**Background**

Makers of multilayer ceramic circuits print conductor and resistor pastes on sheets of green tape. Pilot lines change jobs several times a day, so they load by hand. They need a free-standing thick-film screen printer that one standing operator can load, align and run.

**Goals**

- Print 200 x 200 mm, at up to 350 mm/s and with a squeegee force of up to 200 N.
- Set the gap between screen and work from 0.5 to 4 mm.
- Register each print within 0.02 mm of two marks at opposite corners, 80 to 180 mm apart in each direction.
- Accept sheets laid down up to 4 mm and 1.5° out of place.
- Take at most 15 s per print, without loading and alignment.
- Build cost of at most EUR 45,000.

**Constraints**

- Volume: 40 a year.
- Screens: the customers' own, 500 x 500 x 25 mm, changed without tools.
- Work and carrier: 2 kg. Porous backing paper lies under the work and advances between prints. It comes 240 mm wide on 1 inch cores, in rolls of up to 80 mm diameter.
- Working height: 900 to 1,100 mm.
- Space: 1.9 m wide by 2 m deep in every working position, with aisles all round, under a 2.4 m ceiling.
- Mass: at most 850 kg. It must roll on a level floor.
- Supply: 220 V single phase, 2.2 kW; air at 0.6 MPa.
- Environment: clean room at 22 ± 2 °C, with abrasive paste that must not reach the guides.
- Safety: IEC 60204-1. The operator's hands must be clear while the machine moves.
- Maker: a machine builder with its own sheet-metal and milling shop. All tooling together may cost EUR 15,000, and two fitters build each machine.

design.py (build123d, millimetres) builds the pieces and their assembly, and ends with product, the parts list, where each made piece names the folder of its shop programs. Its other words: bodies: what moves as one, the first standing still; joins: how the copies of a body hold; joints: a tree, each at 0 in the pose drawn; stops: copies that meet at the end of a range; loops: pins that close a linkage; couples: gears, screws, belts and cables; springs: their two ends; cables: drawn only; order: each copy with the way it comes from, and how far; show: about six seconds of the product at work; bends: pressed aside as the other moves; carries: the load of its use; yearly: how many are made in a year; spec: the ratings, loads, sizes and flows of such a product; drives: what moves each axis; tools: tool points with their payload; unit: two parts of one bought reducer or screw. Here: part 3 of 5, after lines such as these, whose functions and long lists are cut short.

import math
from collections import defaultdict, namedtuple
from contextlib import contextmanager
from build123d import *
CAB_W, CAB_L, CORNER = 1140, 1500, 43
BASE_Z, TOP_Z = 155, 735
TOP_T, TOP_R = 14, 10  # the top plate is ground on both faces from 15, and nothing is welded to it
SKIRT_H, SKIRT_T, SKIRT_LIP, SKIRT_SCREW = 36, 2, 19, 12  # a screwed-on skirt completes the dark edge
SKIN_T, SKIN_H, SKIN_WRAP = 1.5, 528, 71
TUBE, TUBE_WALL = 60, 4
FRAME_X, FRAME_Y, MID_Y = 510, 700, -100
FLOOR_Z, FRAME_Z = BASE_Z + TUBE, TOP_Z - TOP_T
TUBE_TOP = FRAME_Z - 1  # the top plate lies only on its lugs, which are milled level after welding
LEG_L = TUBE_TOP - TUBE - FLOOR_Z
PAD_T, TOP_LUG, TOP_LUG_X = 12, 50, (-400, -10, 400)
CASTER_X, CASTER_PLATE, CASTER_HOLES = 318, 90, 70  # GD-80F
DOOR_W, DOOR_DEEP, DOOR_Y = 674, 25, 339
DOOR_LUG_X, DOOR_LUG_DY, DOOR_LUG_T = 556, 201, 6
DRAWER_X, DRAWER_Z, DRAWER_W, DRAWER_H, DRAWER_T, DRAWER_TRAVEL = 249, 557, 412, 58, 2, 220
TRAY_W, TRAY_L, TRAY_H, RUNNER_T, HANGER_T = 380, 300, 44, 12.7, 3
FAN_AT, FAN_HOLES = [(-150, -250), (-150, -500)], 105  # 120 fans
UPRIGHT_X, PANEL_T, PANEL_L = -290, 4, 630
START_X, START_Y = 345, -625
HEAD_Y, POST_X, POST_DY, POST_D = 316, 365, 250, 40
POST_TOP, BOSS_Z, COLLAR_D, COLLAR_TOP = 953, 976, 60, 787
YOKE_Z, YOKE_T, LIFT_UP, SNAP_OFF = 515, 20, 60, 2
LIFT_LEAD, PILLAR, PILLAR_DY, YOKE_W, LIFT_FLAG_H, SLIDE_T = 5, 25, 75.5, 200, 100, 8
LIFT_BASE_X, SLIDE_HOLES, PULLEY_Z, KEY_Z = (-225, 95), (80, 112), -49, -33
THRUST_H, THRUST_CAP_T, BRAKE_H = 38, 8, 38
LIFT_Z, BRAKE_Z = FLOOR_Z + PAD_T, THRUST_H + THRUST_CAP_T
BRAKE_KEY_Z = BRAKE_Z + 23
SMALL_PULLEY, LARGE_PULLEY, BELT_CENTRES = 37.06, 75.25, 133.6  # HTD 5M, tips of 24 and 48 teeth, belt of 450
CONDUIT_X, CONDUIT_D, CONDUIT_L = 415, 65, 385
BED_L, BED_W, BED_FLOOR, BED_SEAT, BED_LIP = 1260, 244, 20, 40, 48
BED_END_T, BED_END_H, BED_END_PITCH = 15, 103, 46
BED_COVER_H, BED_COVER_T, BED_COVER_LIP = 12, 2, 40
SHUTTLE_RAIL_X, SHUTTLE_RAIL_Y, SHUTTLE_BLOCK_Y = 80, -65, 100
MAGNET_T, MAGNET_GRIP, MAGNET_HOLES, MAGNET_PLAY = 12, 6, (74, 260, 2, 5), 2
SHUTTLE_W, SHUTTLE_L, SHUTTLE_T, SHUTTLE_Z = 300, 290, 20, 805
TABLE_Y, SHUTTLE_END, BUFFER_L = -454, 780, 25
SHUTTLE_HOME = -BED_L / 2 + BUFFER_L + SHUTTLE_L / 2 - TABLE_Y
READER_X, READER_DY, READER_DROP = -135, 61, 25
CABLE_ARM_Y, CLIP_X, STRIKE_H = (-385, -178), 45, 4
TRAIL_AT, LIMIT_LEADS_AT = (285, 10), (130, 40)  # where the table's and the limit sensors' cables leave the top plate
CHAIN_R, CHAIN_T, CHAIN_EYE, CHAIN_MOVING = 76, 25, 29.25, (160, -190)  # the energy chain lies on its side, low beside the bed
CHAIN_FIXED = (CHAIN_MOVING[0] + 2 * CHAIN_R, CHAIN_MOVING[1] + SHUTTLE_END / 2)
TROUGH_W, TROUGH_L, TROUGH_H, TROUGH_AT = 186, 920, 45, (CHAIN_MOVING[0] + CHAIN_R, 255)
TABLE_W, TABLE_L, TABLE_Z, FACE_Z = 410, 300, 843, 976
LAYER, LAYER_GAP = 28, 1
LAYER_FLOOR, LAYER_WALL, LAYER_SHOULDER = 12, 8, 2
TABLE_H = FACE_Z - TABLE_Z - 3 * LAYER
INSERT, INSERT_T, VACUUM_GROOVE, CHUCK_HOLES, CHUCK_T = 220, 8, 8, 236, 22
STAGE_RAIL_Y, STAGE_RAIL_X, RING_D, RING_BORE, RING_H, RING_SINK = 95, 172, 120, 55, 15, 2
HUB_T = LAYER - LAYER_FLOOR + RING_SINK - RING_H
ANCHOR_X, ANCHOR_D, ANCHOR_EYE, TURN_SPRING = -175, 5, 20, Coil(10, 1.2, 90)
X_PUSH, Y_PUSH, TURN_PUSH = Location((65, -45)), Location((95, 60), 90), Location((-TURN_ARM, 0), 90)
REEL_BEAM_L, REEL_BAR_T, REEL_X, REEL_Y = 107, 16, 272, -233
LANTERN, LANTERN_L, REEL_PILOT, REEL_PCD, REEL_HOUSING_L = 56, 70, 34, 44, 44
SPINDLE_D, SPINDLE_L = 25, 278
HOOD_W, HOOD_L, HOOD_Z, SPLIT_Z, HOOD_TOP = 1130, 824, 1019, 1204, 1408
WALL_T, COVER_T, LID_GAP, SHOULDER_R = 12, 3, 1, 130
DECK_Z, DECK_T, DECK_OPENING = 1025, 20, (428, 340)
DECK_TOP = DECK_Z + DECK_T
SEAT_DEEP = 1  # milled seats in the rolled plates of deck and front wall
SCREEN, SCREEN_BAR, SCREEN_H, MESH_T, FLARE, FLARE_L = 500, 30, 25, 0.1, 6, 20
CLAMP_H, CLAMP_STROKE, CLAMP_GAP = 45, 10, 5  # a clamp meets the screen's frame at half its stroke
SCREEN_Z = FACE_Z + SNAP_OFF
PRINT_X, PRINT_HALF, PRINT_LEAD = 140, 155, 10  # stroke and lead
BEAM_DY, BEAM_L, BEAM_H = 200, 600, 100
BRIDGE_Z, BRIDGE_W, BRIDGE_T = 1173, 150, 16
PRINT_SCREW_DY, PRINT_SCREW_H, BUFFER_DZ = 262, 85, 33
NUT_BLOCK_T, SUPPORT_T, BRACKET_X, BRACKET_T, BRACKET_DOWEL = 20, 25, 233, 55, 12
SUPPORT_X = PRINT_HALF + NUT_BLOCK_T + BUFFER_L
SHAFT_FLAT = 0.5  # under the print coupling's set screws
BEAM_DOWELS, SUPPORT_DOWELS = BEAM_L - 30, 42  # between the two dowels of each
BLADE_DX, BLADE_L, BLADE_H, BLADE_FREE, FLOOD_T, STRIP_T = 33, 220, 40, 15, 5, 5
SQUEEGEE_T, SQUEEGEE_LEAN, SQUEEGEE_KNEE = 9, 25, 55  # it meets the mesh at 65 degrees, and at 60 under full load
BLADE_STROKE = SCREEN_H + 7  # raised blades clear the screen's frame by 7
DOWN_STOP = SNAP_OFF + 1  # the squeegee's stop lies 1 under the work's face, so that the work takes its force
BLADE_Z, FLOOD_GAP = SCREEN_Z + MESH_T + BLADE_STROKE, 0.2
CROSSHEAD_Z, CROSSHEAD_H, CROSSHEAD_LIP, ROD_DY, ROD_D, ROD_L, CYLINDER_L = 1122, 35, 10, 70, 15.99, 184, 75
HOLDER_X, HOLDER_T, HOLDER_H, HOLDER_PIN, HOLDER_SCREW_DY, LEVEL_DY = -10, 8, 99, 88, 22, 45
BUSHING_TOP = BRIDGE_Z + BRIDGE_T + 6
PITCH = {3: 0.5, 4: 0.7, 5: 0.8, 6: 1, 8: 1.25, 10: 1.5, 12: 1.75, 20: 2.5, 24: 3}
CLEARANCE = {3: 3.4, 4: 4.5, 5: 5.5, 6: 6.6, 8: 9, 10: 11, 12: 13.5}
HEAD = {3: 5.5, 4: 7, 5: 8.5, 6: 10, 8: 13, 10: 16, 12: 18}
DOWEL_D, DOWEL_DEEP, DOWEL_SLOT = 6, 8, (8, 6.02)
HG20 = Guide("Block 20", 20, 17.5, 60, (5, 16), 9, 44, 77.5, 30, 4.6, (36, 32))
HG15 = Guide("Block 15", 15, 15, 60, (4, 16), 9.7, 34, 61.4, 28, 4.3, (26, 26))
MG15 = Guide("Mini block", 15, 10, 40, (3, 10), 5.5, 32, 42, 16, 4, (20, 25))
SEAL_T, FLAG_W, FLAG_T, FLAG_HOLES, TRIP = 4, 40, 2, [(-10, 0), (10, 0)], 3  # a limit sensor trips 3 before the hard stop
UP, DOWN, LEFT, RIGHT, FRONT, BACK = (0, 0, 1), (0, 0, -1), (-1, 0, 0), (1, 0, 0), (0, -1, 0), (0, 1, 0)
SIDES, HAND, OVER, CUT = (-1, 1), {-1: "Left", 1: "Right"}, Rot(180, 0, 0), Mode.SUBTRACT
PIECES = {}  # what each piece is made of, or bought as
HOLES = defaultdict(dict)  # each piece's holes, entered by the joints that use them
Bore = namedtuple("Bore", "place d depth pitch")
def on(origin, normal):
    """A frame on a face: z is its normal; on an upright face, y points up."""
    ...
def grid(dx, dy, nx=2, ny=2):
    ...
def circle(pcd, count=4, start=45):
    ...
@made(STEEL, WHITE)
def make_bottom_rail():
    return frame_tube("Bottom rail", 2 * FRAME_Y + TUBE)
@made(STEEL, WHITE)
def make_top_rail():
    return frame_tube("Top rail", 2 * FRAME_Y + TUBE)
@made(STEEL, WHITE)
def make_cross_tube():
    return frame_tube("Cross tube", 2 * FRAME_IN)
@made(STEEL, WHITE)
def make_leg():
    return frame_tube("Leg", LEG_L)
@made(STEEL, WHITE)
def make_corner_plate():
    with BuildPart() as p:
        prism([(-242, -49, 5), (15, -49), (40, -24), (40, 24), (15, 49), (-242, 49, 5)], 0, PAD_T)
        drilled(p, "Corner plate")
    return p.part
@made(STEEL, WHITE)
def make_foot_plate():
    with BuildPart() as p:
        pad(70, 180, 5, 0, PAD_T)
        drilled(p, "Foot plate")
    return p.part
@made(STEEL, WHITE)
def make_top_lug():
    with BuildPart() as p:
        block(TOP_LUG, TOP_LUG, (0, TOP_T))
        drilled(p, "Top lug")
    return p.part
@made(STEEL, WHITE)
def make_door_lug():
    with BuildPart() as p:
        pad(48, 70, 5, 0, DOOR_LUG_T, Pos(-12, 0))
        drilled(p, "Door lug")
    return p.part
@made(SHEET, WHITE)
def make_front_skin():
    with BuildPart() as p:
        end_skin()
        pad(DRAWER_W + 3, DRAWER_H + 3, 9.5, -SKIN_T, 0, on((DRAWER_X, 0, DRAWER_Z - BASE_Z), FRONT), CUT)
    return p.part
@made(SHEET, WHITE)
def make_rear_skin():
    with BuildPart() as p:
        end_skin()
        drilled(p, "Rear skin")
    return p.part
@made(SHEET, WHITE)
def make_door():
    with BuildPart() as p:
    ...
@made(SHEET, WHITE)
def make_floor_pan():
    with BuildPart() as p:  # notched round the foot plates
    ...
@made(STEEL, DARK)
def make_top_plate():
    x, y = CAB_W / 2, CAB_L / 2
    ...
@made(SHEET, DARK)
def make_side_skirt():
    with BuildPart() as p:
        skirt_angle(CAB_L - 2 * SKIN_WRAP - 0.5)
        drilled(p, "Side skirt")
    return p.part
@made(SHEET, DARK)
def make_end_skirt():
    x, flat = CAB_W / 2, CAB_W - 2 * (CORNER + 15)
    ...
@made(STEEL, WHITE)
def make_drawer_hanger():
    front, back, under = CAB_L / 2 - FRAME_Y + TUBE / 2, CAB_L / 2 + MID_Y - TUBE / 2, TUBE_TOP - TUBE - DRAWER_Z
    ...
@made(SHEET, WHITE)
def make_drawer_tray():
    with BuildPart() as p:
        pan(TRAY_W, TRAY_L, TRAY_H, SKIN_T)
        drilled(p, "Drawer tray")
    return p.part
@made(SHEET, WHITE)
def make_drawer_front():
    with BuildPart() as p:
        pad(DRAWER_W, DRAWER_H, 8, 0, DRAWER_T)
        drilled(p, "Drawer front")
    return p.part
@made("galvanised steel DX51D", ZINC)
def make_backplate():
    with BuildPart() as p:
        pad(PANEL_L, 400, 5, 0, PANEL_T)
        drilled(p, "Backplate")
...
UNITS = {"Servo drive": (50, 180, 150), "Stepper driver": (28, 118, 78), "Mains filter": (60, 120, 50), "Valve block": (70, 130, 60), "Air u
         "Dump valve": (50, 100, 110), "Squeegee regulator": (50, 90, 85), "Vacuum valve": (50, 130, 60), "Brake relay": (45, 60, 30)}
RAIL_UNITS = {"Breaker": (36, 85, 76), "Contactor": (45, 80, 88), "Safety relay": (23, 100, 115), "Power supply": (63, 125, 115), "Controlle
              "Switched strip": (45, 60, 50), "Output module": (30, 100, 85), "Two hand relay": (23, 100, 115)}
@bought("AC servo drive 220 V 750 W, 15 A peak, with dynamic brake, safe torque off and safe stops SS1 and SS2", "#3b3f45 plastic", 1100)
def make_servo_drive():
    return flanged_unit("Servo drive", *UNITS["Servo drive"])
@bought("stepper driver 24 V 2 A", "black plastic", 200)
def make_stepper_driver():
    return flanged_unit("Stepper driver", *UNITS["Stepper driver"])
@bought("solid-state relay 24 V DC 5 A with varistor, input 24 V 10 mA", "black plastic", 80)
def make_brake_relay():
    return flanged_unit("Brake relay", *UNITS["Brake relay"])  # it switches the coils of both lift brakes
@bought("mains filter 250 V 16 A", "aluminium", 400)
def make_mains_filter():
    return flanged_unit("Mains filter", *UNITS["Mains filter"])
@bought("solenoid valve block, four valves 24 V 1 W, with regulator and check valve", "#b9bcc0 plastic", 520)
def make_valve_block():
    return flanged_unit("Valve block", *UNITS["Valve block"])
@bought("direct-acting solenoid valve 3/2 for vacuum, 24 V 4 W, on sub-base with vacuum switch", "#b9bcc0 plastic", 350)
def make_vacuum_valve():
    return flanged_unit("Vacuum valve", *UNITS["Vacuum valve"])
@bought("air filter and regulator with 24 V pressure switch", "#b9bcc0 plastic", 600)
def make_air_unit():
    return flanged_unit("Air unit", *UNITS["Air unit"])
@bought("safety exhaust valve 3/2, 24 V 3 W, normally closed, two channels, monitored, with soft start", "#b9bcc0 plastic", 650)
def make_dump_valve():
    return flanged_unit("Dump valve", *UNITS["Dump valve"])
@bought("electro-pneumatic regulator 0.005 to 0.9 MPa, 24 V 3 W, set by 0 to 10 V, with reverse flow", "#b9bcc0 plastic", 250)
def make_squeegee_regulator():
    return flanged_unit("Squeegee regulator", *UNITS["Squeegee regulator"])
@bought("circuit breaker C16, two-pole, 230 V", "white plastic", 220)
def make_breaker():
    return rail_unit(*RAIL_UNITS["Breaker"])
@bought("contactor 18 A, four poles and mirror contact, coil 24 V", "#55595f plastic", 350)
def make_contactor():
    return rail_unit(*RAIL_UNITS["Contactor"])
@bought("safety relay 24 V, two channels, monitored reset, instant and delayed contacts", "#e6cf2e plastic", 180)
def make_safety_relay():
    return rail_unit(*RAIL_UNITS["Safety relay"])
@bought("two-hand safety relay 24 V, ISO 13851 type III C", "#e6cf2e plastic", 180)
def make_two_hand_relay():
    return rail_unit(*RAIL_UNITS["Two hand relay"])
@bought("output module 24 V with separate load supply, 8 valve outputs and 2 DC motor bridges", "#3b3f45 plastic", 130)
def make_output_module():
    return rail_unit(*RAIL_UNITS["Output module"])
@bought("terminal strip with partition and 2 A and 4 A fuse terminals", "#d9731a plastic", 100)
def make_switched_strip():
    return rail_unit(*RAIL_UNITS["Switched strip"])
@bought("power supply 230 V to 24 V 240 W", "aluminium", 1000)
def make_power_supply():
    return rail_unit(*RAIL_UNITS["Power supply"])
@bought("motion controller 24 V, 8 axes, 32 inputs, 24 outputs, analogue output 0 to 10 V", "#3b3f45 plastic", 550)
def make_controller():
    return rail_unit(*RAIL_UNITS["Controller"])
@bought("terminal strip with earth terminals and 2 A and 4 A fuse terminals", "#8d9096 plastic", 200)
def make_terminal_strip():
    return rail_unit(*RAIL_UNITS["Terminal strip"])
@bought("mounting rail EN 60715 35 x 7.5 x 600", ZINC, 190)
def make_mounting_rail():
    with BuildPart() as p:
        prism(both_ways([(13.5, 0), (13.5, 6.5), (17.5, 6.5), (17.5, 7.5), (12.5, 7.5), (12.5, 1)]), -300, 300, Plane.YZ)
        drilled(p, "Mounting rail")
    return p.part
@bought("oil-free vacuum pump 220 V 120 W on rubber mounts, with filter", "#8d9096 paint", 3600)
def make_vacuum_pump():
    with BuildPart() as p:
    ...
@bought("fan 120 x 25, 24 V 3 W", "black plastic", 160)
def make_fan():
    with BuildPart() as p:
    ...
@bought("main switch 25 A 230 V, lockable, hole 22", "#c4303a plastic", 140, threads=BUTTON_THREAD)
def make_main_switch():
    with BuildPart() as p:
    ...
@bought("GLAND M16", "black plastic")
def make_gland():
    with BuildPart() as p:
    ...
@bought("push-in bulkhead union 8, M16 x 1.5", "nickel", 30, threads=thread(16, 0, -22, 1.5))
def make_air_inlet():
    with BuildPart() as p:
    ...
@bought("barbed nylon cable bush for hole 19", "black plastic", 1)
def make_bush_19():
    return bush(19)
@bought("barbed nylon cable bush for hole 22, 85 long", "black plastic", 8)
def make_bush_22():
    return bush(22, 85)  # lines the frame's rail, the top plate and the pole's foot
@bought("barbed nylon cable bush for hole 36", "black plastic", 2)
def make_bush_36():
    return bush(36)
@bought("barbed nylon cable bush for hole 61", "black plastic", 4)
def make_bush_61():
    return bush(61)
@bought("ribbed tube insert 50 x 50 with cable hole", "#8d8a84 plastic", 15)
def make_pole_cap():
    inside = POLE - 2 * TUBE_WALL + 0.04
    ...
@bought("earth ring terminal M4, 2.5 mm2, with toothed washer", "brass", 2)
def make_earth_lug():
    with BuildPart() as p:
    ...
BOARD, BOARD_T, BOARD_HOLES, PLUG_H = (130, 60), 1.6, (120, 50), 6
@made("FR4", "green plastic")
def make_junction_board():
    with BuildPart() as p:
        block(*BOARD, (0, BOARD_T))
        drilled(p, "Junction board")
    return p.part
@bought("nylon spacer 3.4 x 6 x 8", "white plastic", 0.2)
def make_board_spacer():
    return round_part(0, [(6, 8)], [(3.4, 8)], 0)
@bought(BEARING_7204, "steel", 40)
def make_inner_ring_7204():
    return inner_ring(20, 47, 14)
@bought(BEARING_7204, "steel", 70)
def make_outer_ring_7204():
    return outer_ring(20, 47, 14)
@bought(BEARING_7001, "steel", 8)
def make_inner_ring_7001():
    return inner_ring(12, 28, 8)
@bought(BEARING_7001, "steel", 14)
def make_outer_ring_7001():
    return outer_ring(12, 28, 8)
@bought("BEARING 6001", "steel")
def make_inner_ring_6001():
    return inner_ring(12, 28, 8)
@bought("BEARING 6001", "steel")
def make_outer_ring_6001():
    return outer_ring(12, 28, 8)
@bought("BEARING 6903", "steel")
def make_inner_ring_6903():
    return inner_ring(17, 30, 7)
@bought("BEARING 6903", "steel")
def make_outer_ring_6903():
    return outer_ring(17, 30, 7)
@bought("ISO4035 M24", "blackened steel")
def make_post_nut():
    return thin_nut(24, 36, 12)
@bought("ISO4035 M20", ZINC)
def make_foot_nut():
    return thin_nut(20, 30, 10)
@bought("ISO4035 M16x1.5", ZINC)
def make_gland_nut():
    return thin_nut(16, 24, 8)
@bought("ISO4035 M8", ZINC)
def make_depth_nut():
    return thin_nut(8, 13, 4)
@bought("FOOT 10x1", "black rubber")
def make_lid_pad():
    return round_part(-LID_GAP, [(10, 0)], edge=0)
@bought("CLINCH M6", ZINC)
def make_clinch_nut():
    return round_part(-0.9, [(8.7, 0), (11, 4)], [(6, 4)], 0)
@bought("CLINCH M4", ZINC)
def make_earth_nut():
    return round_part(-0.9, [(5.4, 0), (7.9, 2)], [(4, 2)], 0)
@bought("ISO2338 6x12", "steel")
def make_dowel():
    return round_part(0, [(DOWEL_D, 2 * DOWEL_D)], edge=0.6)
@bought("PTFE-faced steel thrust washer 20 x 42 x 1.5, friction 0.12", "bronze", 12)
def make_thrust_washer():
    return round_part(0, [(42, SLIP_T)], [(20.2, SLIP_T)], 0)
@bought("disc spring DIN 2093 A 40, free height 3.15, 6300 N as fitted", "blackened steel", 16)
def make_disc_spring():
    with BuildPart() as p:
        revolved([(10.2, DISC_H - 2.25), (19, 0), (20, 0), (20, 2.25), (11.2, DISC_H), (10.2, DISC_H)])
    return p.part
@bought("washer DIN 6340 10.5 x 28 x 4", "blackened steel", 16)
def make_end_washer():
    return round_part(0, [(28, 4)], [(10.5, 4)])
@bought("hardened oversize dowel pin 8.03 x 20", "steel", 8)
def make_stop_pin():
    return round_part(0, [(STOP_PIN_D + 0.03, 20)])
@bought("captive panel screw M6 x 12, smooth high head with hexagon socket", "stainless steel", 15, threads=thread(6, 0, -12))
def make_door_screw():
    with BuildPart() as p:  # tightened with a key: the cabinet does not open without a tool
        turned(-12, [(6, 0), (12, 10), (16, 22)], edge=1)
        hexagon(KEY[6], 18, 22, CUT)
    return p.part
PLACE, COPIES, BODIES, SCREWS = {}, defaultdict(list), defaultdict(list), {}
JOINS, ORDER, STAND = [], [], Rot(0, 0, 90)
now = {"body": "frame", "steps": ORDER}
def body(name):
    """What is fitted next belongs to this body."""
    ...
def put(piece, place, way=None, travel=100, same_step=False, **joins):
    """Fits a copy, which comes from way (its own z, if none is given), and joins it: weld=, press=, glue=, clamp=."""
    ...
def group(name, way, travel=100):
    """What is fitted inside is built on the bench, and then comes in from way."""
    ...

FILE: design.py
def hole(copy, at, d, depth, pitch=0):
    """A hole into the copy, down from the frame at; with a pitch it is tapped."""
    place = PLACE[copy].inverse() * at
    key = tuple(round(v, 2) for v in (*place.position, *Plane(place).z_dir, d))
    HOLES[copy.rpartition("-")[0]][key] = Bore(place, d, depth, pitch)


def tap(copy, at, d, engaged):
    hole(copy, at, d, math.ceil(2 * engaged + 3 * PITCH[d]) / 2, PITCH[d])

def screw(kind, d, length, place, same_step=False, way=None):
    piece = f"{ {'ISO4762': 'Cap', 'ISO7380': 'Button', 'ISO4026': 'Set'}[kind]} screw M{d}x{length}"
    PIECES[piece], SCREWS[piece] = {"bought": f"{kind} M{d}x{length}", "finish": "stainless steel"}, (kind, d, length)
    return put(piece, place, way, length + 10, same_step)


def bolt(size, at, points, through, into, grip, sink=0, kind="ISO4762", singly=False, way=None):
    """Screws of size (d, length) at points of the joint face at. Their heads bear grip above it, in counterbores sink deep.

    On what moves or turns, they go in with thread locker.
    """
    d, length = size
    through = [through] if isinstance(through, str) else through
    for k, (x, y) in enumerate(points):
        screw(kind, d, length, at * Pos(x, y, grip), k > 0 and not singly, way)
        tap(into, at * Pos(x, y), d, length - grip)
        for copy in through:
            hole(copy, at * Pos(x, y, grip), CLEARANCE[d], grip)
        if sink:
            hole(through[0], at * Pos(x, y, grip + sink), HEAD[d] + 1, sink)


def panel_screws(size, at, points, through, into, grip, **how):
    bolt(size, at, points, through, into, grip, kind="ISO7380", **how)


def set_screw(hub, at, d, length, way=None):
    """A set screw in a hub, whose tip bears on the shaft at the frame at."""
    hole(hub, at * Pos(0, 0, length + 2), d, length + 3, PITCH[d])
    screw("ISO4026", d, length, at * Pos(0, 0, length), way=way)


def fit_dowels(at, points, base):
    """Dowels, pressed half way into reamed holes of the joint face at."""
    for point in points:
        hole(base, at * Pos(*point), DOWEL_D, 9)
        put("Dowel", at * Pos(*point, -DOWEL_D), travel=20, press=base)
    return [at * Pos(*point) for point in points]


def locate(copy, dowels, d=DOWEL_D):
    """The round hole for the first of its dowels; a second one stands in the piece's slot."""
    hole(copy, dowels[0] * OVER, d, DOWEL_DEEP)


def fit_rail(piece, at, base):
    g, length = RAILS[piece]
    rail = put(piece, at)
    bolt(g.screw, at, grid(g.pitch, 0, (length - 25) // g.pitch + 1, 1), rail, base, g.grip, g.rail_h - g.grip)
    return rail


def fit_block(g, at, travel):
    """A ball block, pushed on from one end of its rail."""
    copy = put(g.block, at, Plane(at).x_dir * math.copysign(1, travel), abs(travel))
    for turn in TURNS * (g is HG15):
        put("Block wiper", at * turn, same_step=True)
    return copy


def bolt_blocks(g, blocks, plate, size, grip, sink=0):
    for copy in blocks:
        bolt(size, PLACE[copy] * Pos(0, 0, g.height), grid(*g.holes), plate, copy, grip, sink)


def fit_bearing(size, at, housing, shaft_body, shaft=()):
    fixed = now["body"]
    put(f"Outer ring {size}", at, press=housing)
    body(shaft_body)
    inner = put(f"Inner ring {size}", at, same_step=True, press=shaft)
    body(fixed)
    return inner


def fit_buffer(at, base):
    tap(base, at, 5, 8)
    return put("Buffer", at)


def fit_strike_pad(at, base, thickness):
    hole(base, at, 20.2, STRIKE_H)
    bolt((5, 12), at * Pos(0, 0, -STRIKE_H) * OVER, [(0, 0)], base, put("Strike pad", at * Pos(0, 0, -STRIKE_H)), 5.5, thickness - STRIKE_H - 5.5)


def fit_sensor(at, base):
    bolt((3, 12), at, grid(0, 14, 1, 2), put("Limit sensor", at), base, 6.5, 3.5)


def fit_clip(at, base):
    bolt((4, 25), at, [(0, 0)], put("Cable clip", at), base, 19)


def fit_chain_bracket(at, base, *between):
    sheet = SKIN_T * len(between)
    bolt((4, 12), at * Pos(0, -17, -sheet), grid(14, 0, 2, 1), [put("Chain bracket", at), *between], base, 4 + sheet)


def fit_earth(at, base):
    """The coat is masked under each earth lug."""
    bolt((4, 8), at, [(0, 0)], put("Earth lug", at), base, 1.5)


def fit_unit(piece, at, base):
    bolt((4, 8), at, grid(0, UNITS[piece][1] - 12, 1, 2), put(piece, at), base, 4)


def fit_switch(piece, at, panel, t):
    hole(panel, at, 22.3, t)
    put(piece, at)
    if piece == "Stop button":
        put("Stop guard", at, same_step=True)
    put("Button nut", at * Pos(0, 0, -t) * OVER)


TURNS = (Location(), Rot(0, 0, 180))
DOORS = [(turn, s * DOOR_Y) for turn in TURNS for s in SIDES]
POSTS = [Pos(x, HEAD_Y + y) for x, y in grid(2 * POST_X, 2 * POST_DY)]
PANEL = on((UPRIGHT_X - TUBE / 2, (MID_Y - FRAME_Y) / 2, FLOOR_Z + LEG_L / 2), LEFT)
SHELF = Pos(290, (MID_Y - FRAME_Y) / 2, FLOOR_Z)
REAR = on((-330, CAB_L / 2, 300), BACK)
PANEL_UNITS = [("Servo drive", -230), ("Servo drive", -160), ("Servo drive", -90), ("Stepper driver", -10), ("Stepper driver", 35), ("Stepper driver", 80), ("Brake relay", 127), ("Mains filter", 190)]
RAIL_ROW = ["Controller", "Output module", "Terminal strip", "Switched strip", "Power supply", "Two hand relay", "Safety relay", "Contactor", "Contactor", "Breaker"]
UNIT_Y, RAIL_Y = 80, -110


def fit_frame():
    low, high = BASE_Z + TUBE / 2, TUBE_TOP - TUBE / 2
    rails = [put("Bottom rail", on((-FRAME_X, 0, low), FRONT), UP)]
    cross = [put("Cross tube", on((0, y, low), RIGHT), UP, weld=rails) for y in (-FRAME_Y, MID_Y, HEAD_Y - 130, HEAD_Y + 130, FRAME_Y)]
    rails.append(put("Bottom rail", on((FRAME_X, 0, low), BACK), RIGHT, weld=cross))
    put("Lift base", Pos(0, HEAD_Y, LIFT_Z), weld=cross[2:4])
    tops = []
    for turn, rail in zip(TURNS, rails):
        for y in (-FRAME_Y, 0, FRAME_Y):
            at = turn * Pos(-FRAME_X, y, BASE_Z) * Rot(0, 180, 0)
            hole(put("Corner plate" if y else "Foot plate", at, weld=rail), at * Pos(0, 0, PAD_T), 20, PAD_T, PITCH[20])
            hole(rail, at, 22, TUBE_WALL)
        for y in (a * DOOR_Y + b * DOOR_LUG_DY for a in SIDES for b in SIDES):
            put("Door lug", turn * Pos(-DOOR_LUG_X, y, BASE_Z) * Rot(0, 180, 0), weld=rail)
        legs = [put("Leg", turn * Pos(-FRAME_X, y, FLOOR_Z + LEG_L / 2) * TURNS[1], weld=rail) for y in (-FRAME_Y, 0, FRAME_Y)]
        tops.append(put("Top rail", turn * on((-FRAME_X, 0, high), FRONT), UP, weld=legs))
    uprights = [[put("Leg", Pos(UPRIGHT_X, y, FLOOR_Z + LEG_L / 2), weld=tube)] for y, tube in zip((-FRAME_Y, MID_Y), cross)]
    over = [put("Cross tube", on((0, y, high), RIGHT), UP, weld=tops + legs) for y, legs in zip((-FRAME_Y, MID_Y, FRAME_Y), uprights + [[]])]
    for tube, side in zip(over, (1, 1, -1)):
        for x in TOP_LUG_X:
            put("Top lug", Pos(x, PLACE[tube].position.Y + side * (TUBE + TOP_LUG) / 2, FRAME_Z) * OVER, UP, weld=tube)
    for s in SIDES:
        put("Drawer hanger", on((DRAWER_X + s * (TRAY_W / 2 + RUNNER_T + HANGER_T / 2) - HANGER_T / 2, -CAB_L / 2, DRAWER_Z), RIGHT), DOWN, weld=over[:2])
    put("Front skin", Pos(0, -CAB_L / 2, BASE_Z), FRONT, weld=["Leg-1", "Leg-6"])
    put("Rear skin", TURNS[1] * Pos(0, -CAB_L / 2, BASE_Z), BACK, weld=["Leg-3", "Leg-4"])


def fit_floor_and_feet():
    body("frame")
    under = Pos(0, 0, BASE_Z) * OVER
    with group("floor", DOWN):
        floor = put("Floor pan", Pos(0, 0, BASE_Z - 1))
        for at in FAN_AT:
            panel_screws((4, 10), Pos(*at) * under, grid(FAN_HOLES, FAN_HOLES), floor, put("Fan", Pos(*at, BASE_Z)), 1)
    for k, turn in enumerate(TURNS, 1):
        panel_screws((4, 6), turn * Pos(8 - FRAME_X, 0) * under, grid(0, 400, 1, 4), floor, f"Bottom rail-{k}", 1)
    for tube in [f"Cross tube-{k}" for k in range(1, 6)]:
        panel_screws((4, 6), Pos(0, PLACE[tube].position.Y) * under, grid(220, 0, 3, 1), floor, tube, 1)
    for plate in [c for c in PLACE if c.startswith(("Corner plate", "Foot plate"))]:
        x, y, _ = PLACE[plate].position
        with group(f"foot under {plate}", DOWN):
            put("Levelling foot", Pos(x, y))
            put("Foot nut", Pos(x, y, BASE_Z - PAD_T - 10))
        if plate.startswith("Corner"):
            at = Pos(math.copysign(CASTER_X, x), y, BASE_Z - PAD_T) * Rot(0, 0, math.copysign(90, x))
            caster = put("Caster", at, DOWN)
            put("Caster adjuster", at, same_step=True)
            put("Caster wheel", at * CASTER_AXLE, same_step=True)
            for s in SIDES:
                bolt((8, 16), at * Pos(s * CASTER_HOLES / 2, 0) * OVER, grid(0, CASTER_HOLES, 1, 2), caster, plate, 6, way=[(0, 0, -18), Plane(at).x_dir * s * 30, (0, 0, -110)])


def fit_pulley(name, at, shaft):
    keyway = at * key_seat(shaft, KEY_Z)
    put(f"{name} key", keyway, [Plane(keyway).z_dir * 8, (0, 0, -150)])
    pulley_ = put(f"{name} pulley", at * Pos(0, 0, PULLEY_Z), DOWN)
    set_screw(pulley_, PLACE[pulley_] * on((shaft / 2, 0, 24.5), RIGHT), 5, 6, [Plane(at).x_dir * 45, (0, 0, -150)])


def fit_lift_drive():
    at, base = Pos(0, HEAD_Y, LIFT_Z), "Lift base-1"
    housing = put("Thrust housing", at)
    bolt((8, 25), at, circle(84), housing, base, 12)
    rings = [fit_bearing(7204, at * Pos(0, 0, z), housing, "lift screw") for z in (10, 24)]
    cap = put("Thrust cap", at * Pos(0, 0, THRUST_H))
    bolt((4, 20), PLACE[cap], circle(57, 6, 0), cap, housing, THRUST_CAP_T)
    brake = put("Screw brake", at * Pos(0, 0, BRAKE_Z))
    body("lift screw")
    put("Brake hub", PLACE[brake], same_step=True)
    body("frame")
    bolt((5, 45), PLACE[brake], circle(90, 3, 0), brake, cap, BRAKE_H)
    motor_at = at * Pos(-BELT_CENTRES, 0, -PAD_T)
    slide = put("Motor slide", motor_at, DOWN)
    bolt((8, 20), motor_at, grid(*SLIDE_HOLES), [], slide, PAD_T)
    motor = put("Lift motor", motor_at)
    body("lift rotor")
    put("Lift rotor", motor_at * TURNS[1], same_step=True)
    body("frame")
    bolt((6, 16), motor_at, circle(90), motor, slide, 8)
    for s in SIDES:
        pillar = put("Stop pillar", at * Pos(0, s * PILLAR_DY))
        bolt((10, 30), PLACE[pillar] * OVER, [(0, 0)], base, pillar, PAD_T)
    for lift in (0.25 - SNAP_OFF, LIFT_UP - TRIP):  # the flag's lower edge passes them; the lower one leaves a screen gap of 0.5 free
        fit_sensor(PLACE["Stop pillar-1"] * on((0, -PILLAR / 2, YOKE_Z - LIFT_FLAG_H + lift - LIFT_Z), FRONT), "Stop pillar-1")
    under = Pos(0, HEAD_Y, YOKE_Z - YOKE_T)
    with group("lift screw", UP, 150):
        body("lift screw")
        put("Lift screw", at, press=rings)
        body("head")
        nut = put("Lift nut", under, same_step=True)
        body("lift screw")
        put("Brake key", at * key_seat(25, BRAKE_KEY_Z))
    body("lift screw")
    put("Lift lock nut", at * Pos(0, 0, 10) * OVER)
    fit_pulley("Screw", at, 16)
    body("lift rotor")
    fit_pulley("Motor", at * Pos(-BELT_CENTRES, 0) * TURNS[1], 19)
    body("frame")
    put("Lift belt", at * Pos(0, 0, PULLEY_Z + 2.5))
    ORDER[-1] = {"put": ["Lift belt-1"], "in_place": "wound"}  # an endless belt, slipped on with the motor slid in
    for x, out in zip(LIFT_BASE_X, (LEFT, RIGHT)):
        end = at * on((x, 0, -PAD_T / 2), out)
        panel_screws((4, 8), end, grid(150, 0, 2, 1), put("Belt guard", end, UP), base, SKIN_T)
    body("head")
    bolt((6, 25), under * OVER, circle(51) + circle(51, 2, 0), nut, put("Yoke", under, UP, 250), 10, singly=True)
    flag = put("Lift flag", under * on((0, -YOKE_W / 2, YOKE_T / 2), FRONT))
    panel_screws((4, 8), PLACE[flag], FLAG_HOLES, [], "Yoke-1", FLAG_T)


def fit_cabinet_gear():
    body("frame")
    past_leg = [(-60, 0, 0), (0, 50, 0), (-300, 0, 0)]
    plate, face = put("Backplate", PANEL, past_leg), PANEL * Pos(0, 0, PANEL_T)
    for x, leg in ((300, "Leg-7"), (-300, "Leg-8")):
        panel_screws((4, 10), PANEL, [(x, -170), (x, 170)], plate, leg, PANEL_T)
    fit_earth(face * Pos(-45, -180), plate)
    fit_earth(Pos(-380, MID_Y, FLOOR_Z), "Cross tube-2")
    for piece, x in PANEL_UNITS:
        fit_unit(piece, face * Pos(x, UNIT_Y), plate)
    rail = put("Mounting rail", face * Pos(0, RAIL_Y), past_leg)
    panel_screws((4, 6), PLACE[rail], grid(250, 0, 3, 1), rail, plate, 1)
    x = -295
    for piece in RAIL_ROW:
        put(piece, face * Pos(x + RAIL_UNITS[piece][0] / 2, RAIL_Y), snap=rail)
        x += RAIL_UNITS[piece][0] + 2
    shelf, face = put("Air shelf", SHELF, [(0, 0, 20), (0, 50, 0), (500, 0, 0)]), SHELF * Pos(0, 0, PANEL_T)
    for y, tube in ((-300, "Cross tube-1"), (300, "Cross tube-2")):
        panel_screws((4, 10), SHELF, [(-110, y), (110, y)], shelf, tube, PANEL_T, way=[(0, 0, 20), (0, -y / 2, 0), (0, 0, 550)])
    bolt((4, 8), face * Pos(0, -150), grid(114, 130), put("Vacuum pump", face * Pos(0, -150)), shelf, 4)
    fit_unit("Vacuum valve", face * Pos(-60, 130), shelf)
    fit_unit("Air unit", face * Pos(70, 130), shelf)
    fit_unit("Dump valve", face * Pos(105, -10), shelf)
    fit_switch("Main switch", REAR * Pos(0, 310), "Rear skin-1", SKIN_T)  # over 600 above the floor (IEC 60204-1)
    for piece, x in (("Gland", 0), ("Air inlet", -690)):
        hole("Rear skin-1", REAR * Pos(x, 0), 16.3, SKIN_T)
        put(piece, REAR * Pos(x, 0))
        put("Gland nut", REAR * Pos(x, 0, -SKIN_T) * OVER)


TRAY_Y = -CAB_L / 2 + DRAWER_T + TRAY_L / 2


def fit_runners():
    for s, hanger in zip(SIDES, ("Drawer hanger-1", "Drawer hanger-2")):
        at = on((DRAWER_X + s * (TRAY_W / 2 + RUNNER_T), TRAY_Y + 5, DRAWER_Z), (-s, 0, 0))
        body("frame")
        channel = put("Runner channel", at, [(-s * 130, 0, 0), (0, 150, 0), (0, 0, 250)])
        body("drawer")
        put("Runner bar", at, same_step=True)
        body("frame")
        panel_screws((4, 8), Pos(0, 30) * at * OVER, grid(160, 0, 2, 1), hanger, channel, HANGER_T, singly=True)


def fit_drawer():
    body("drawer")
    with group("drawer", FRONT, TRAY_L + 20):
        box = put("Drawer tray", Pos(DRAWER_X, TRAY_Y, DRAWER_Z - TRAY_H / 2))
        face = on((DRAWER_X, -CAB_L / 2, DRAWER_Z), FRONT)
        front = put("Drawer front", face * Pos(0, 0, -DRAWER_T))
        panel_screws((4, 12), face * OVER, grid(110, 0, 2, 1), [box, front], put("Drawer pull", face), SKIN_T + DRAWER_T)
    for bar in ("Runner bar-1", "Runner bar-2"):
        panel_screws((4, 6), PLACE[bar] * Pos(0, 0, RUNNER_T), grid(160, 0, 2, 1), box, bar, SKIN_T,
                     way=[Plane(PLACE[bar]).z_dir * 20, (0, 0, 40), (0, 300, 0), (0, 0, -150), (600, 0, 0)])


def fit_top():
    body("frame")
    with group("top", UP):
        plate = put("Top plate", Pos(0, 0, FRAME_Z))
        for turn in TURNS:
            for piece, at, angle, count in (("End skirt", (0, -CAB_L / 2), 0, 4), ("Side skirt", (CAB_W / 2, 0), 90, 5)):
                skirt = put(piece, turn * Location((*at, FRAME_Z - SKIRT_H), angle), DOWN)
                panel_screws((4, 8), PLACE[skirt] * Pos(0, SKIRT_SCREW, SKIRT_H) * OVER, grid(325, 0, count, 1), skirt, plate, SKIRT_T)
        put("Bush 19", Pos(*LIMIT_LEADS_AT, TOP_Z), press=plate)
        put("Bush 36", Pos(*TRAIL_AT, TOP_Z), press=plate)
        fit_earth(Pos(-330, -30, FRAME_Z) * OVER, plate)
        for post in POSTS:
            housing = put("Guide housing", post * Pos(0, 0, FRAME_Z), DOWN)
            bolt((6, 20), PLACE[housing] * OVER, circle(78), housing, plate, 12)
            put("Post bushing", post * Pos(0, 0, COLLAR_TOP - 60), press=housing)
            put("Post bushing", post * Pos(0, 0, YOKE_Z + LIFT_UP), DOWN, press=housing)
    for lug in [c for c in PLACE if c.startswith("Top lug")]:
        bolt((6, 20), PLACE[lug], [(0, 0)], lug, plate, TOP_T, way=[(0, 0, -250), (-250 if PLACE[lug].position.X < UPRIGHT_X else 650, 0, 0)])
    for s in SIDES:
        hole(plate, Pos(s * START_X, START_Y, TOP_Z), 16, TOP_T, 1.5)
        put("Start button", Pos(s * START_X, START_Y, TOP_Z))
    body("head")
    for post in POSTS:
        shaft = put("Post", post * Pos(0, 0, YOKE_Z) * Rot(0, 0, -45))
        bolt((12, 40), PLACE[shaft] * OVER, [(0, 0)], "Yoke-1", shaft, YOKE_T)
        put("Post nut", post * Pos(0, 0, BOSS_Z - 12))
        put("Post boss", post * Pos(0, 0, BOSS_Z))


def fit_shuttle():
    body("frame")
    bed = put("Bed", Pos(0, 0, TOP_Z))
    bolt((8, 30), PLACE[bed], grid(120, 360, 2, 4), bed, "Top plate-1", 22, BED_SEAT - 22)
    track, at = put("Magnet track", Pos(0, SHUTTLE_RAIL_Y, TOP_Z + BED_FLOOR)), Pos(0, TABLE_Y, SHUTTLE_Z)
    body("shuttle")
    forcer = put("Forcer", at, same_step=True)
    body("frame")
    bolt((5, 16), PLACE[track], [(x, y) for x, y in grid(*MAGNET_HOLES) if not y], track, bed, MAGNET_GRIP, MAGNET_T - MAGNET_GRIP)
    bolt((5, 16), PLACE[track], [(x, y) for x, y in grid(*MAGNET_HOLES) if y], [], bed, MAGNET_GRIP)
    stop = put("Shuttle stop", Pos(0, TABLE_Y + SHUTTLE_L / 2 + SHUTTLE_END + BUFFER_L, TOP_Z + BED_FLOOR))
    bolt((6, 70), PLACE[stop] * Pos(0, 10), grid(40, 0, 2, 1), stop, bed, 58, 14)
    fit_strike_pad(PLACE[stop] * on((0, 0, 60), FRONT), stop, 20)
    blocks = []
    for s in SIDES:
        body("frame")
        fit_rail("Shuttle rail", Location((s * SHUTTLE_RAIL_X, SHUTTLE_RAIL_Y, TOP_Z + BED_SEAT), 90), bed)
        body("shuttle")
        blocks += [fit_block(HG20, Location((s * SHUTTLE_RAIL_X, TABLE_Y + k * SHUTTLE_BLOCK_Y, TOP_Z + BED_SEAT), 90), -330) for k in (1, -1)]
    body("frame")
    put("Scale tape", on((-BED_W / 2, 20, SHUTTLE_Z - READER_DROP - 9), LEFT), glue=bed)
    for y in (CABLE_ARM_Y[0] + SHUTTLE_HOME + TRIP, CABLE_ARM_Y[1] + SHUTTLE_END - TRIP):
        fit_sensor(Pos(BED_W / 2 - 7, y, TOP_Z + BED_LIP), bed)
    trough = put("Chain trough", Pos(*TROUGH_AT, TOP_Z))
    panel_screws((4, 8), PLACE[trough], grid(0, TROUGH_L - 20, 1, 2), trough, "Top plate-1", SKIN_T)
    fit_chain_bracket(Pos(*CHAIN_FIXED, TOP_Z + SKIN_T), "Top plate-1", trough)
    body("shuttle")
    with group("shuttle", UP):
        shuttle, under = put("Shuttle", at), at * Pos(READER_X, READER_DY)
        bracket = put("Reader bracket", under, DOWN)
        bolt((4, 35), under, grid(0, 62, 1, 2), shuttle, bracket, 28, 10)
        reader = put("Read head", under * Pos(4, 0, -READER_DROP), DOWN)
        bolt((3, 25), PLACE[reader] * OVER, grid(0, 24, 1, 2), reader, bracket, 18)
        carrier = put("Cable arm", Pos(0, 0, SHUTTLE_Z), DOWN)
        bolt((4, 35), PLACE[carrier] * Pos(-READER_X, CABLE_ARM_Y[0] + 25), grid(0, 30, 1, 2), shuttle, carrier, 28, 10)
        fit_chain_bracket(Pos(*CHAIN_MOVING, SHUTTLE_Z - 10) * Rot(0, 180, 0), carrier)
        fit_earth(at * on((SHUTTLE_W / 2, SHUTTLE_L / 2 - 9, 25), RIGHT), shuttle)
        for s in SIDES:
            fit_clip(at * on((s * CLIP_X, SHUTTLE_L / 2, SHUTTLE_T / 2), BACK), shuttle)
            nose = at * on((0, s * SHUTTLE_L / 2, SHUTTLE_T / 2), (0, s, 0))
            hole(shuttle, nose, 14, 53, 1.5)
            put("Shock absorber", nose)  # an overrun at full speed and force brings 14 J
    bolt_blocks(HG20, blocks, shuttle, (5, 20), 14.5, 5.5)
    bolt((5, 20), at, grid(50, 70, 2, 3), shuttle, forcer, 12, 8)
    body("frame")
    front = on((0, -BED_L / 2, TOP_Z), FRONT)
    with group("bed end", FRONT):
        ends = [put("Bed end", front)]
        fit_strike_pad(on((0, -BED_L / 2, SHUTTLE_Z + SHUTTLE_T / 2), BACK), ends[0], BED_END_T)
    ends.append(put("Bed end", TURNS[1] * front))
    for end in ends:
        bolt((5, 20), PLACE[end] * Pos(0, 10), grid(BED_END_PITCH, 0, 5, 1), end, bed, 9)
    top = Pos(0, 0, TOP_Z + BED_END_H)
    cover = put("Bed cover", top)
    for turn, end in zip(TURNS, ends):
        panel_screws((4, 10), turn * top * Pos(0, -(BED_L + BED_END_T) / 2), grid(180, 0, 2, 1), cover, end, BED_COVER_T)
        bolt((4, 20), PLACE[end] * Pos(0, BED_END_H - 5.5), grid(BED_W - 14, 0, 2, 1), end, cover, 10.5, 4.5)


def fit_actuator(kind, at, base, fixed, moving):
    body(fixed)
    case = put(f"{kind} actuator", at)
    body(moving)
    ram = put(f"{kind} rod", at, same_step=True)
    body(fixed)
    bolt((4, 10), at * Pos(-75, 0), grid(36, ACTUATOR_SIZE[kind] + 10), case, base, 4)
    return ram


def fit_anchor(at, base):
    tap(base, at, ANCHOR_D, 8)
    put("Spring anchor", at, travel=20)


def fit_table():
    body("shuttle")
    level = Pos(0, TABLE_Y, TABLE_Z)
    below = put("Base tray", level)
    bolt((6, 25), level, grid(SHUTTLE_W - 24, 250), below, "Shuttle-1", LAYER_FLOOR, LAYER_SHOULDER)
    for piece, fixed, moving, push, turn, span in (("Middle tray", "shuttle", "x stage", X_PUSH, 0, STAGE_RAIL_Y), ("Upper tray", "x stage", "y stage", Y_PUSH, 90, STAGE_RAIL_X)):
        floor, blocks = level * Pos(0, 0, LAYER_FLOOR), []
        ram = fit_actuator("Stage", floor * push, below, fixed, moving)
        for s in SIDES:
            at = floor * Rot(0, 0, turn) * Pos(0, s * span)
            with group(f"{moving} guide {HAND[s].lower()}", UP):
                body(fixed)
                rail = put("Stage rail", at)
                body(moving)
                blocks += [fit_block(MG15, at * Pos(k * 60, 0), k * 100) for k in SIDES]
            body(fixed)
            bolt(MG15.screw, at, [(x, 0) for x in (-100, -20, 20, 100)], rail, below, MG15.grip, MG15.rail_h - MG15.grip)
        body(moving)
        level *= Pos(0, 0, LAYER)
        below = put(piece, level)
        bolt_blocks(MG15, blocks, below, (3, 12), 8.5, 3.5)
        bolt((5, 16), level * push, [(0, 0)], below, ram, 6.5, 5.5)
    for x, _ in grid(60, 0, 7, 1):  # a row of small holes in the middle tray's front
        hole("Middle tray-1", PLACE["Middle tray-1"] * on((x, -TABLE_L / 2, 21), FRONT), 4, 5)
    floor = level * Pos(0, 0, LAYER_FLOOR)
    ram = fit_actuator("Turn", floor * TURN_PUSH, below, "y stage", "turn rod")
    hook = level * on((ANCHOR_X, TABLE_L / 2, LAYER - ANCHOR_EYE), BACK)
    fit_anchor(hook * Rot(0, 0, 90), below)
    outer = put("Turn outer ring", floor * Pos(0, 0, -RING_SINK))
    body("table")
    inner = put("Turn inner ring", PLACE[outer], same_step=True)
    hub = put("Turn hub", PLACE[outer] * Pos(0, 0, RING_H))
    body("y stage")
    bolt((5, 20), PLACE[outer], circle(105, 8, 22.5), outer, below, 9.5, 5.5)
    level *= Pos(0, 0, LAYER)
    body("turn rod")
    tap(ram, level * TURN_PUSH, 4, 6)
    put("Cam follower", level * TURN_PUSH)
    body("table")
    with group("table", UP):
        table = put("Vacuum table", level)
        port = level * Pos(0, 0, 4) * OVER
        tap(table, port, 5, 4)
        hole(table, port, 4.2, TABLE_H - CHUCK_T - 4)
        put("Vacuum elbow", port)
        for s in SIDES:  # two screws lie in each flank
            for y in (79, 129):
                at = level * on((s * (TABLE_W / 2 - 6), y, 17), (s, 0, 0))
                hole(table, at * Pos(0, 0, 6), 12, 6)
                tap(table, at, 6, 10)
                screw("ISO4762", 6, 10, at)
        beam = put("Reel beam", level * Pos(0, TABLE_L / 2), BACK)
        bolt((8, 70), PLACE[beam] * on((0, 0, 14), BACK), grid(140, 0, 3, 1), beam, table, 55, REEL_BEAM_L - 55)
        axis = Pos(0, REEL_Y, level.position.Z - REEL_BAR_T / 2)
        bar = put("Reel bar", axis, DOWN)
        bolt((6, 25), axis * Pos(0, 0, REEL_BAR_T / 2) * OVER, grid(350, 44), bar, beam, REEL_BAR_T)
        fit_anchor(level * Pos(ANCHOR_X + ANCHOR_D + TURN_SPRING.length, TABLE_L / 2 + ANCHOR_EYE) * OVER * Rot(0, 0, 90), beam)
    bolt((5, 35), PLACE[hub], circle(65, 8, 22.5), [table, hub], inner, 24, HUB_T + TABLE_H - CHUCK_T - 24)
    put("Turn spring", on((hook * Pos(-ANCHOR_D / 2, 0, ANCHOR_EYE)).position, RIGHT), DOWN, 40)
    pocket = level * Pos(0, 0, TABLE_H - CHUCK_T)
    hole(table, pocket, 12, 1.5)  # squeezes the O-ring by a quarter
    put("Chuck seal", pocket * Pos(0, 0, -0.75))
    with group("chuck", UP):
        chuck = put("Vacuum chuck", pocket)
        hole(chuck, pocket * OVER, 4.2, CHUCK_T - INSERT_T)
        put("Porous plate", pocket * Pos(0, 0, CHUCK_T - INSERT_T), glue=chuck)
    bolt((4, 20), pocket, grid(CHUCK_HOLES, CHUCK_HOLES), chuck, table, 13, CHUCK_T - 13)
    for s in SIDES:
        fit_reel(s, axis * Pos(s * REEL_X, 0), bar)


def fit_reel(s, centre, bar):
    reel = f"{HAND[s].lower()} reel"
    body("table")
    lantern = put("Lantern", centre * on((0, 0, 0), (s, 0, 0)))
    bolt((8, 20), PLACE[lantern] * Pos(0, 0, -LANTERN / 2), grid(24, 0, 2, 1), lantern, bar, 7, 3)
    front, back = (centre * on((0, k * LANTERN_L / 2, 0), (0, k, 0)) for k in SIDES)
    with group(reel, FRONT):
        housing = put("Reel housing", front)
        rings = [fit_bearing(6903, at, housing, reel) for at in (front * Pos(0, 0, REEL_HOUSING_L - 7), front * Pos(0, 0, 4) * OVER)]
        body(reel)
        spindle = put("Reel spindle", front * Pos(0, 0, REEL_HOUSING_L) * Rot(0, 0, 45 - 45 * s), press=rings)
        for k, grip in enumerate(GRIPS, 1):
            body(f"{reel} lug {k}")
            put("Spindle lug", PLACE[spindle] * grip, same_step=True)
        body(reel)
        put("Spindle nipple", PLACE[spindle] * Pos(0, 0, SPINDLE_L))
        coupling = put("Reel coupling", centre * on((0, -15, 0), BACK) * Rot(0, 0, 90 + 90 * s))
        set_screw(coupling, centre * on((s * 6, -10, 0), (s, 0, 0)), 4, 6)
    body("table")
    bolt((4, 45), front, circle(REEL_PCD), housing, lantern, 38, 6)
    motor = put("Reel motor", back)
    body(reel)
    put("Reel rotor", back, same_step=True)
    set_screw(coupling, centre * on((s * 4, 10, 0), (s, 0, 0)), 4, 8)
    body("table")
    bolt((4, 45), back, circle(REEL_PCD), motor, lantern, 38, 18)


HEAD_VALVES, HEAD_BOARD = Pos(480, HEAD_Y - 130, DECK_TOP), Location((505, HEAD_Y + 110, DECK_TOP), 90)
SCREEN_CLAMPS = grid(SCREEN - 24, 240)


def fit_deck():
    body("head")
    top, under = Pos(0, HEAD_Y, DECK_TOP), Pos(0, HEAD_Y, DECK_Z)
    with group("deck", UP):
        deck = put("Deck", under)
        for turn in TURNS:
            rail = put("Screen rail", Pos(0, HEAD_Y, SCREEN_Z) * turn * Pos(SCREEN / 2, 0), DOWN)
            bolt((6, 25), under * turn * Pos(SCREEN / 2 + 13, 0), grid(0, 155, 1, 4), deck, rail, 12, 8)
        for s, rail in zip((1, -1), ("Screen rail-1", "Screen rail-2")):
            stop_screw(rail, Pos(s * (SCREEN / 2 - 12), HEAD_Y - SCREEN / 2 - 5, SCREEN_Z))
        with group("conduit", DOWN):
            ring = put("Conduit flange", under * Pos(CONDUIT_X, 0, -5))
            pipe = put("Conduit", PLACE[ring], DOWN, weld=ring)
            put("Bush 61", PLACE[ring] * Pos(0, 0, -CONDUIT_L) * OVER, press=pipe)
        put("Bush 61", top * Pos(CONDUIT_X, 0), press=deck)
        fit_earth(top * Pos(CONDUIT_X, 110), deck)
        bolt((5, 25), under * Pos(CONDUIT_X, 0), circle(92), deck, ring, DECK_T)
        blocks = []
        for s in SIDES:
            body("head")
            foot = top * Pos(0, s * BEAM_DY, -SEAT_DEEP)
            dowels = fit_dowels(foot, grid(BEAM_DOWELS, 0, 2, 1), deck)
            beam = put("Rail beam", top * on((0, s * BEAM_DY, 0), FRONT), UP)
            locate(beam, dowels)
            bolt((6, 25), foot * OVER, grid(140, 0, 4, 1), deck, beam, 12, 7)
            seat_at = top * Pos(0, s * BEAM_DY, BEAM_H)
            fit_rail("Print rail", seat_at, beam)
            body("carriage")
            blocks += [fit_block(HG15, seat_at * Pos(PRINT_X + k * 42, 0), 220) for k in SIDES]
        body("head")
        for s in SIDES:
            fit_sensor(top * on((s * (PRINT_HALF + FLAG_W / 2 - TRIP), -BEAM_DY - 10, BEAM_H - 15), FRONT), "Rail beam-1")
        for at in SCREEN_CLAMPS:
            hole(deck, top * Pos(*at), 17, DECK_T)
        fit_print_drive(deck)
    body("head")
    for k, post in enumerate(POSTS, 1):
        bolt((5, 30), post * Pos(0, 0, DECK_Z), circle(38), deck, f"Post boss-{k}", DECK_T)
    body("screen")
    frame = put("Screen frame", Pos(0, HEAD_Y, SCREEN_Z), BACK)
    put("Screen mesh", PLACE[frame], same_step=True)
    for k, at in enumerate(SCREEN_CLAMPS, 1):
        body("head")
        clamp = put("Screen clamp", top * Pos(*at))
        body(f"screen clamp {k}")
        put("Clamp plunger", PLACE[clamp], same_step=True)
        body("head")
        bolt((5, 50), PLACE[clamp], grid(34, 34)[::3], clamp, deck, CLAMP_H - 5, 5)
    fit_unit("Valve block", HEAD_VALVES, deck)
    fit_unit("Squeegee regulator", HEAD_VALVES * Pos(-110, -55), deck)
    for at in grid(*BOARD_HOLES):
        put("Board spacer", HEAD_BOARD * Pos(*at))
    bolt((3, 16), HEAD_BOARD, grid(*BOARD_HOLES), put("Junction board", HEAD_BOARD * Pos(0, 0, 8)), deck, 8 + BOARD_T)
    fit_bridge(blocks)


def fit_print_drive(deck):
    foot = Pos(0, HEAD_Y + PRINT_SCREW_DY, DECK_TOP - SEAT_DEEP)
    axis = foot * Pos(0, 0, SEAT_DEEP + PRINT_SCREW_H)
    feet = [foot * Pos(s * (SUPPORT_X + SUPPORT_T / 2), 0) for s in SIDES]
    dowels = [fit_dowels(at, grid(0, s * SUPPORT_DOWELS, 1, 2), deck) for s, at in (*zip(SIDES, feet), (1, foot * Pos(BRACKET_X + BRACKET_DOWEL, 0)))]
    with group("print screw", UP):
        body("print screw")
        shaft = put("Print screw", axis * on((0, 0, 0), RIGHT))
        body("carriage")
        face = axis * on((PRINT_X - NUT_BLOCK_T, 0, 0), LEFT)
        nut = put("Print nut", face, same_step=True)
        bolt((5, 20), face, circle(38), nut, put("Nut block", axis * on((PRINT_X, 0, 0), LEFT), RIGHT), 10)
        body("head")
        supports = []
        for s in SIDES:
            at = axis * on((s * SUPPORT_X, 0, 0), (s, 0, 0))
            with group(f"{HAND[s].lower()} support", (s, 0, 0)):
                supports.append(put("Screw support", at))
                fit_buffer(at * Pos(0, BUFFER_DZ) * OVER, supports[-1])
            for z in (SUPPORT_T - 16, SUPPORT_T - 8)[s < 0:]:  # a fixed pair at the motor, one floating at the far end
                fit_bearing(6001 if s < 0 else 7001, at * Pos(0, 0, z), supports[-1], "print screw", shaft if s > 0 else ())
            bolt((4, 10), at * Pos(0, 0, SUPPORT_T), grid(30, 30), put("Support cap", at * Pos(0, 0, SUPPORT_T)), supports[-1], 3)
        body("print screw")
        put("Print lock nut", at * Pos(0, 0, SUPPORT_T))
        coupling = put("Print coupling", at * Pos(0, 0, SUPPORT_T + 13))
        set_screw(coupling, PLACE[coupling] * on((0, 5 - SHAFT_FLAT, 7), BACK), 5, 10)
    body("head")
    for at, support in zip(feet, supports):
        bolt((8, 25), at * OVER, grid(0, 18, 1, 2), deck, support, 10, 9)
    plate = put("Motor bracket", axis * on((BRACKET_X, 0, 0), RIGHT), [(0, 0, 7), (100, 0, 0), (0, 0, 100)])
    for copy, pins in zip((*supports, plate), dowels):
        locate(copy, pins)
    bolt((5, 25), foot * Pos(BRACKET_X + BRACKET_T - 6, 0) * OVER, grid(0, 22, 1, 3), deck, plate, 13, 6)
    face = PLACE[plate] * Pos(0, 0, BRACKET_T)
    motor = put("Print motor", face)
    body("print screw")
    put("Print rotor", face, same_step=True)
    hole(plate, PLACE[coupling] * on((0, 33, 28), BACK), 9, 10)  # for the key
    set_screw(coupling, PLACE[coupling] * on((0, 7 - SHAFT_FLAT, 28), BACK), 5, 8, [(0, 0, 60)])
    body("head")
    bolt((5, 16), face, circle(70), motor, plate, 8)


# The paste lies between the blades. The squeegee prints toward -X, and presses the mesh down to the work.
Blade = namedtuple("Blade", "piece place edge thickness gap")
BLADES = {"squeegee": Blade("Squeegee", SQUEEGEE_EDGE, SQUEEGEE_EDGE, SQUEEGEE_T, -DOWN_STOP),
          "flood": Blade("Flood blade", FLOOD_EDGE * Pos(0, 0, FLOOD_T), FLOOD_EDGE, FLOOD_T, FLOOD_GAP)}

def fit_blade(name, at, head):
    """The holder hangs on a dowel, about which two screws level it. Two thumb screws, which face the operator, lock it."""
    blade, face = BLADES[name], at * on((HOLDER_X, 0, HOLDER_PIN), LEFT)
    pivot = fit_dowels(face, [(0, 0)], head)
    with group(f"{name} holder", [(-15, 0, 0), (0, 0, -100)]):
        holder = put(f"{name.capitalize()} holder", at)
        clamped = [put(piece, at * place, -Plane(blade.edge).z_dir) for piece, place in ((blade.piece, blade.place), ("Blade strip", blade.edge))]
        grip = blade.thickness + STRIP_T
        bolt((5, grip + 6), at * blade.edge * Pos(0, 28, blade.thickness) * OVER, grid(60, 0, 4, 1), clamped, holder, grip)
    locate(holder, pivot, DOWEL_D + 0.1)
    for s in SIDES:
        lock = face * Pos(s * HOLDER_SCREW_DY, 0)
        tap(head, lock, 6, 20 - HOLDER_T)
        hole(holder, lock * OVER, 8, HOLDER_T)
        put("Holder screw", lock * Pos(0, 0, HOLDER_T), [(-21, 0, 0), (0, -s * 120, 0), (0, 0, -150)])
        level = at * Pos(HOLDER_X - HOLDER_T / 2, s * LEVEL_DY)
        hole(head, level * Pos(0, 0, CROSSHEAD_Z - BLADE_Z), 5, CROSSHEAD_LIP, PITCH[5])
        put("Level screw", level * Pos(0, 0, HOLDER_H), [(0, 0, 15), (-15, 0, 0), (0, s * 100, 0), (0, 0, -200)])


def fit_bridge(blocks):
    centre, top = Pos(PRINT_X, HEAD_Y), Pos(0, 0, BRIDGE_Z + BRIDGE_T)
    with group("bridge", UP):
        body("carriage")
        bridge = put("Bridge", centre * Pos(0, 0, BRIDGE_Z))
        edge = PLACE[bridge] * on((0, -BEAM_DY - 22, BRIDGE_T / 2), FRONT)
        panel_screws((4, 8), edge, FLAG_HOLES, put("Print flag", edge), bridge, FLAG_T)
        for name, x in zip(BLADES, (BLADE_DX, -BLADE_DX)):
            unit = centre * Pos(x, 0)
            body("carriage")
            cylinder = put("Blade cylinder", unit * top * TURNS[x > 0])
            body(name)
            rods = [put("Piston rod", unit * top, same_step=True)]
            body("carriage")
            bolt((5, 25), unit * top * OVER, grid(28, 28), bridge, cylinder, BRIDGE_T)
            for s in SIDES:
                body("carriage")
                at = unit * Pos(0, s * ROD_DY)
                bolt((4, 16), at * top, circle(38), put("Rod bushing", at * top), bridge, 6)
                body(name)
                rods.append(put("Guide rod", at * Pos(0, 0, CROSSHEAD_Z)))
                put("Blade spring", at * Pos(0, 0, BUSHING_TOP), travel=150)
            head, plate = put("Crosshead", unit * Pos(0, 0, CROSSHEAD_Z), DOWN), put("Depth plate", unit * Pos(0, 0, CROSSHEAD_Z + ROD_L))
            for y, bar in zip((0, -ROD_DY, ROD_DY), rods):
                bolt((6, 40), PLACE[head] * Pos(0, y) * OVER, [(0, 0)], head, bar, CROSSHEAD_H - 7, 7)
                if y:
                    bolt((6, 20), PLACE[plate], [(0, y)], plate, bar, 10)
            hole(plate, PLACE[plate] * Pos(0, 0, 10), 8, 10, PITCH[8])
            with group(f"{name} depth screw", UP):
                put("Depth screw", unit * top * Pos(0, 0, CYLINDER_L + BLADE_STROKE - BLADES[name].gap))
                put("Depth nut", PLACE[plate] * Pos(0, 0, 10), DOWN)
            fit_blade(name, unit * Pos(0, 0, BLADE_Z), head)
    body("carriage")
    bolt_blocks(HG15, blocks, bridge, (4, 20), BRIDGE_T)
    bolt((6, 25), centre * Pos(0, PRINT_SCREW_DY, BRIDGE_Z), grid(22, 38), bridge, "Nut block-1", BRIDGE_T)


def edge_screws(face, through, boards, heights):
    """Screws through a cover into the edges of the front and the rear wall or cheek."""
    for s, board in zip(SIDES, boards):
        x = s * Plane(face).x_dir.Y * (HOOD_L - WALL_T) / 2
        panel_screws((5, 12), face, [(x, z - face.position.Z) for z in heights], through, board, COVER_T)
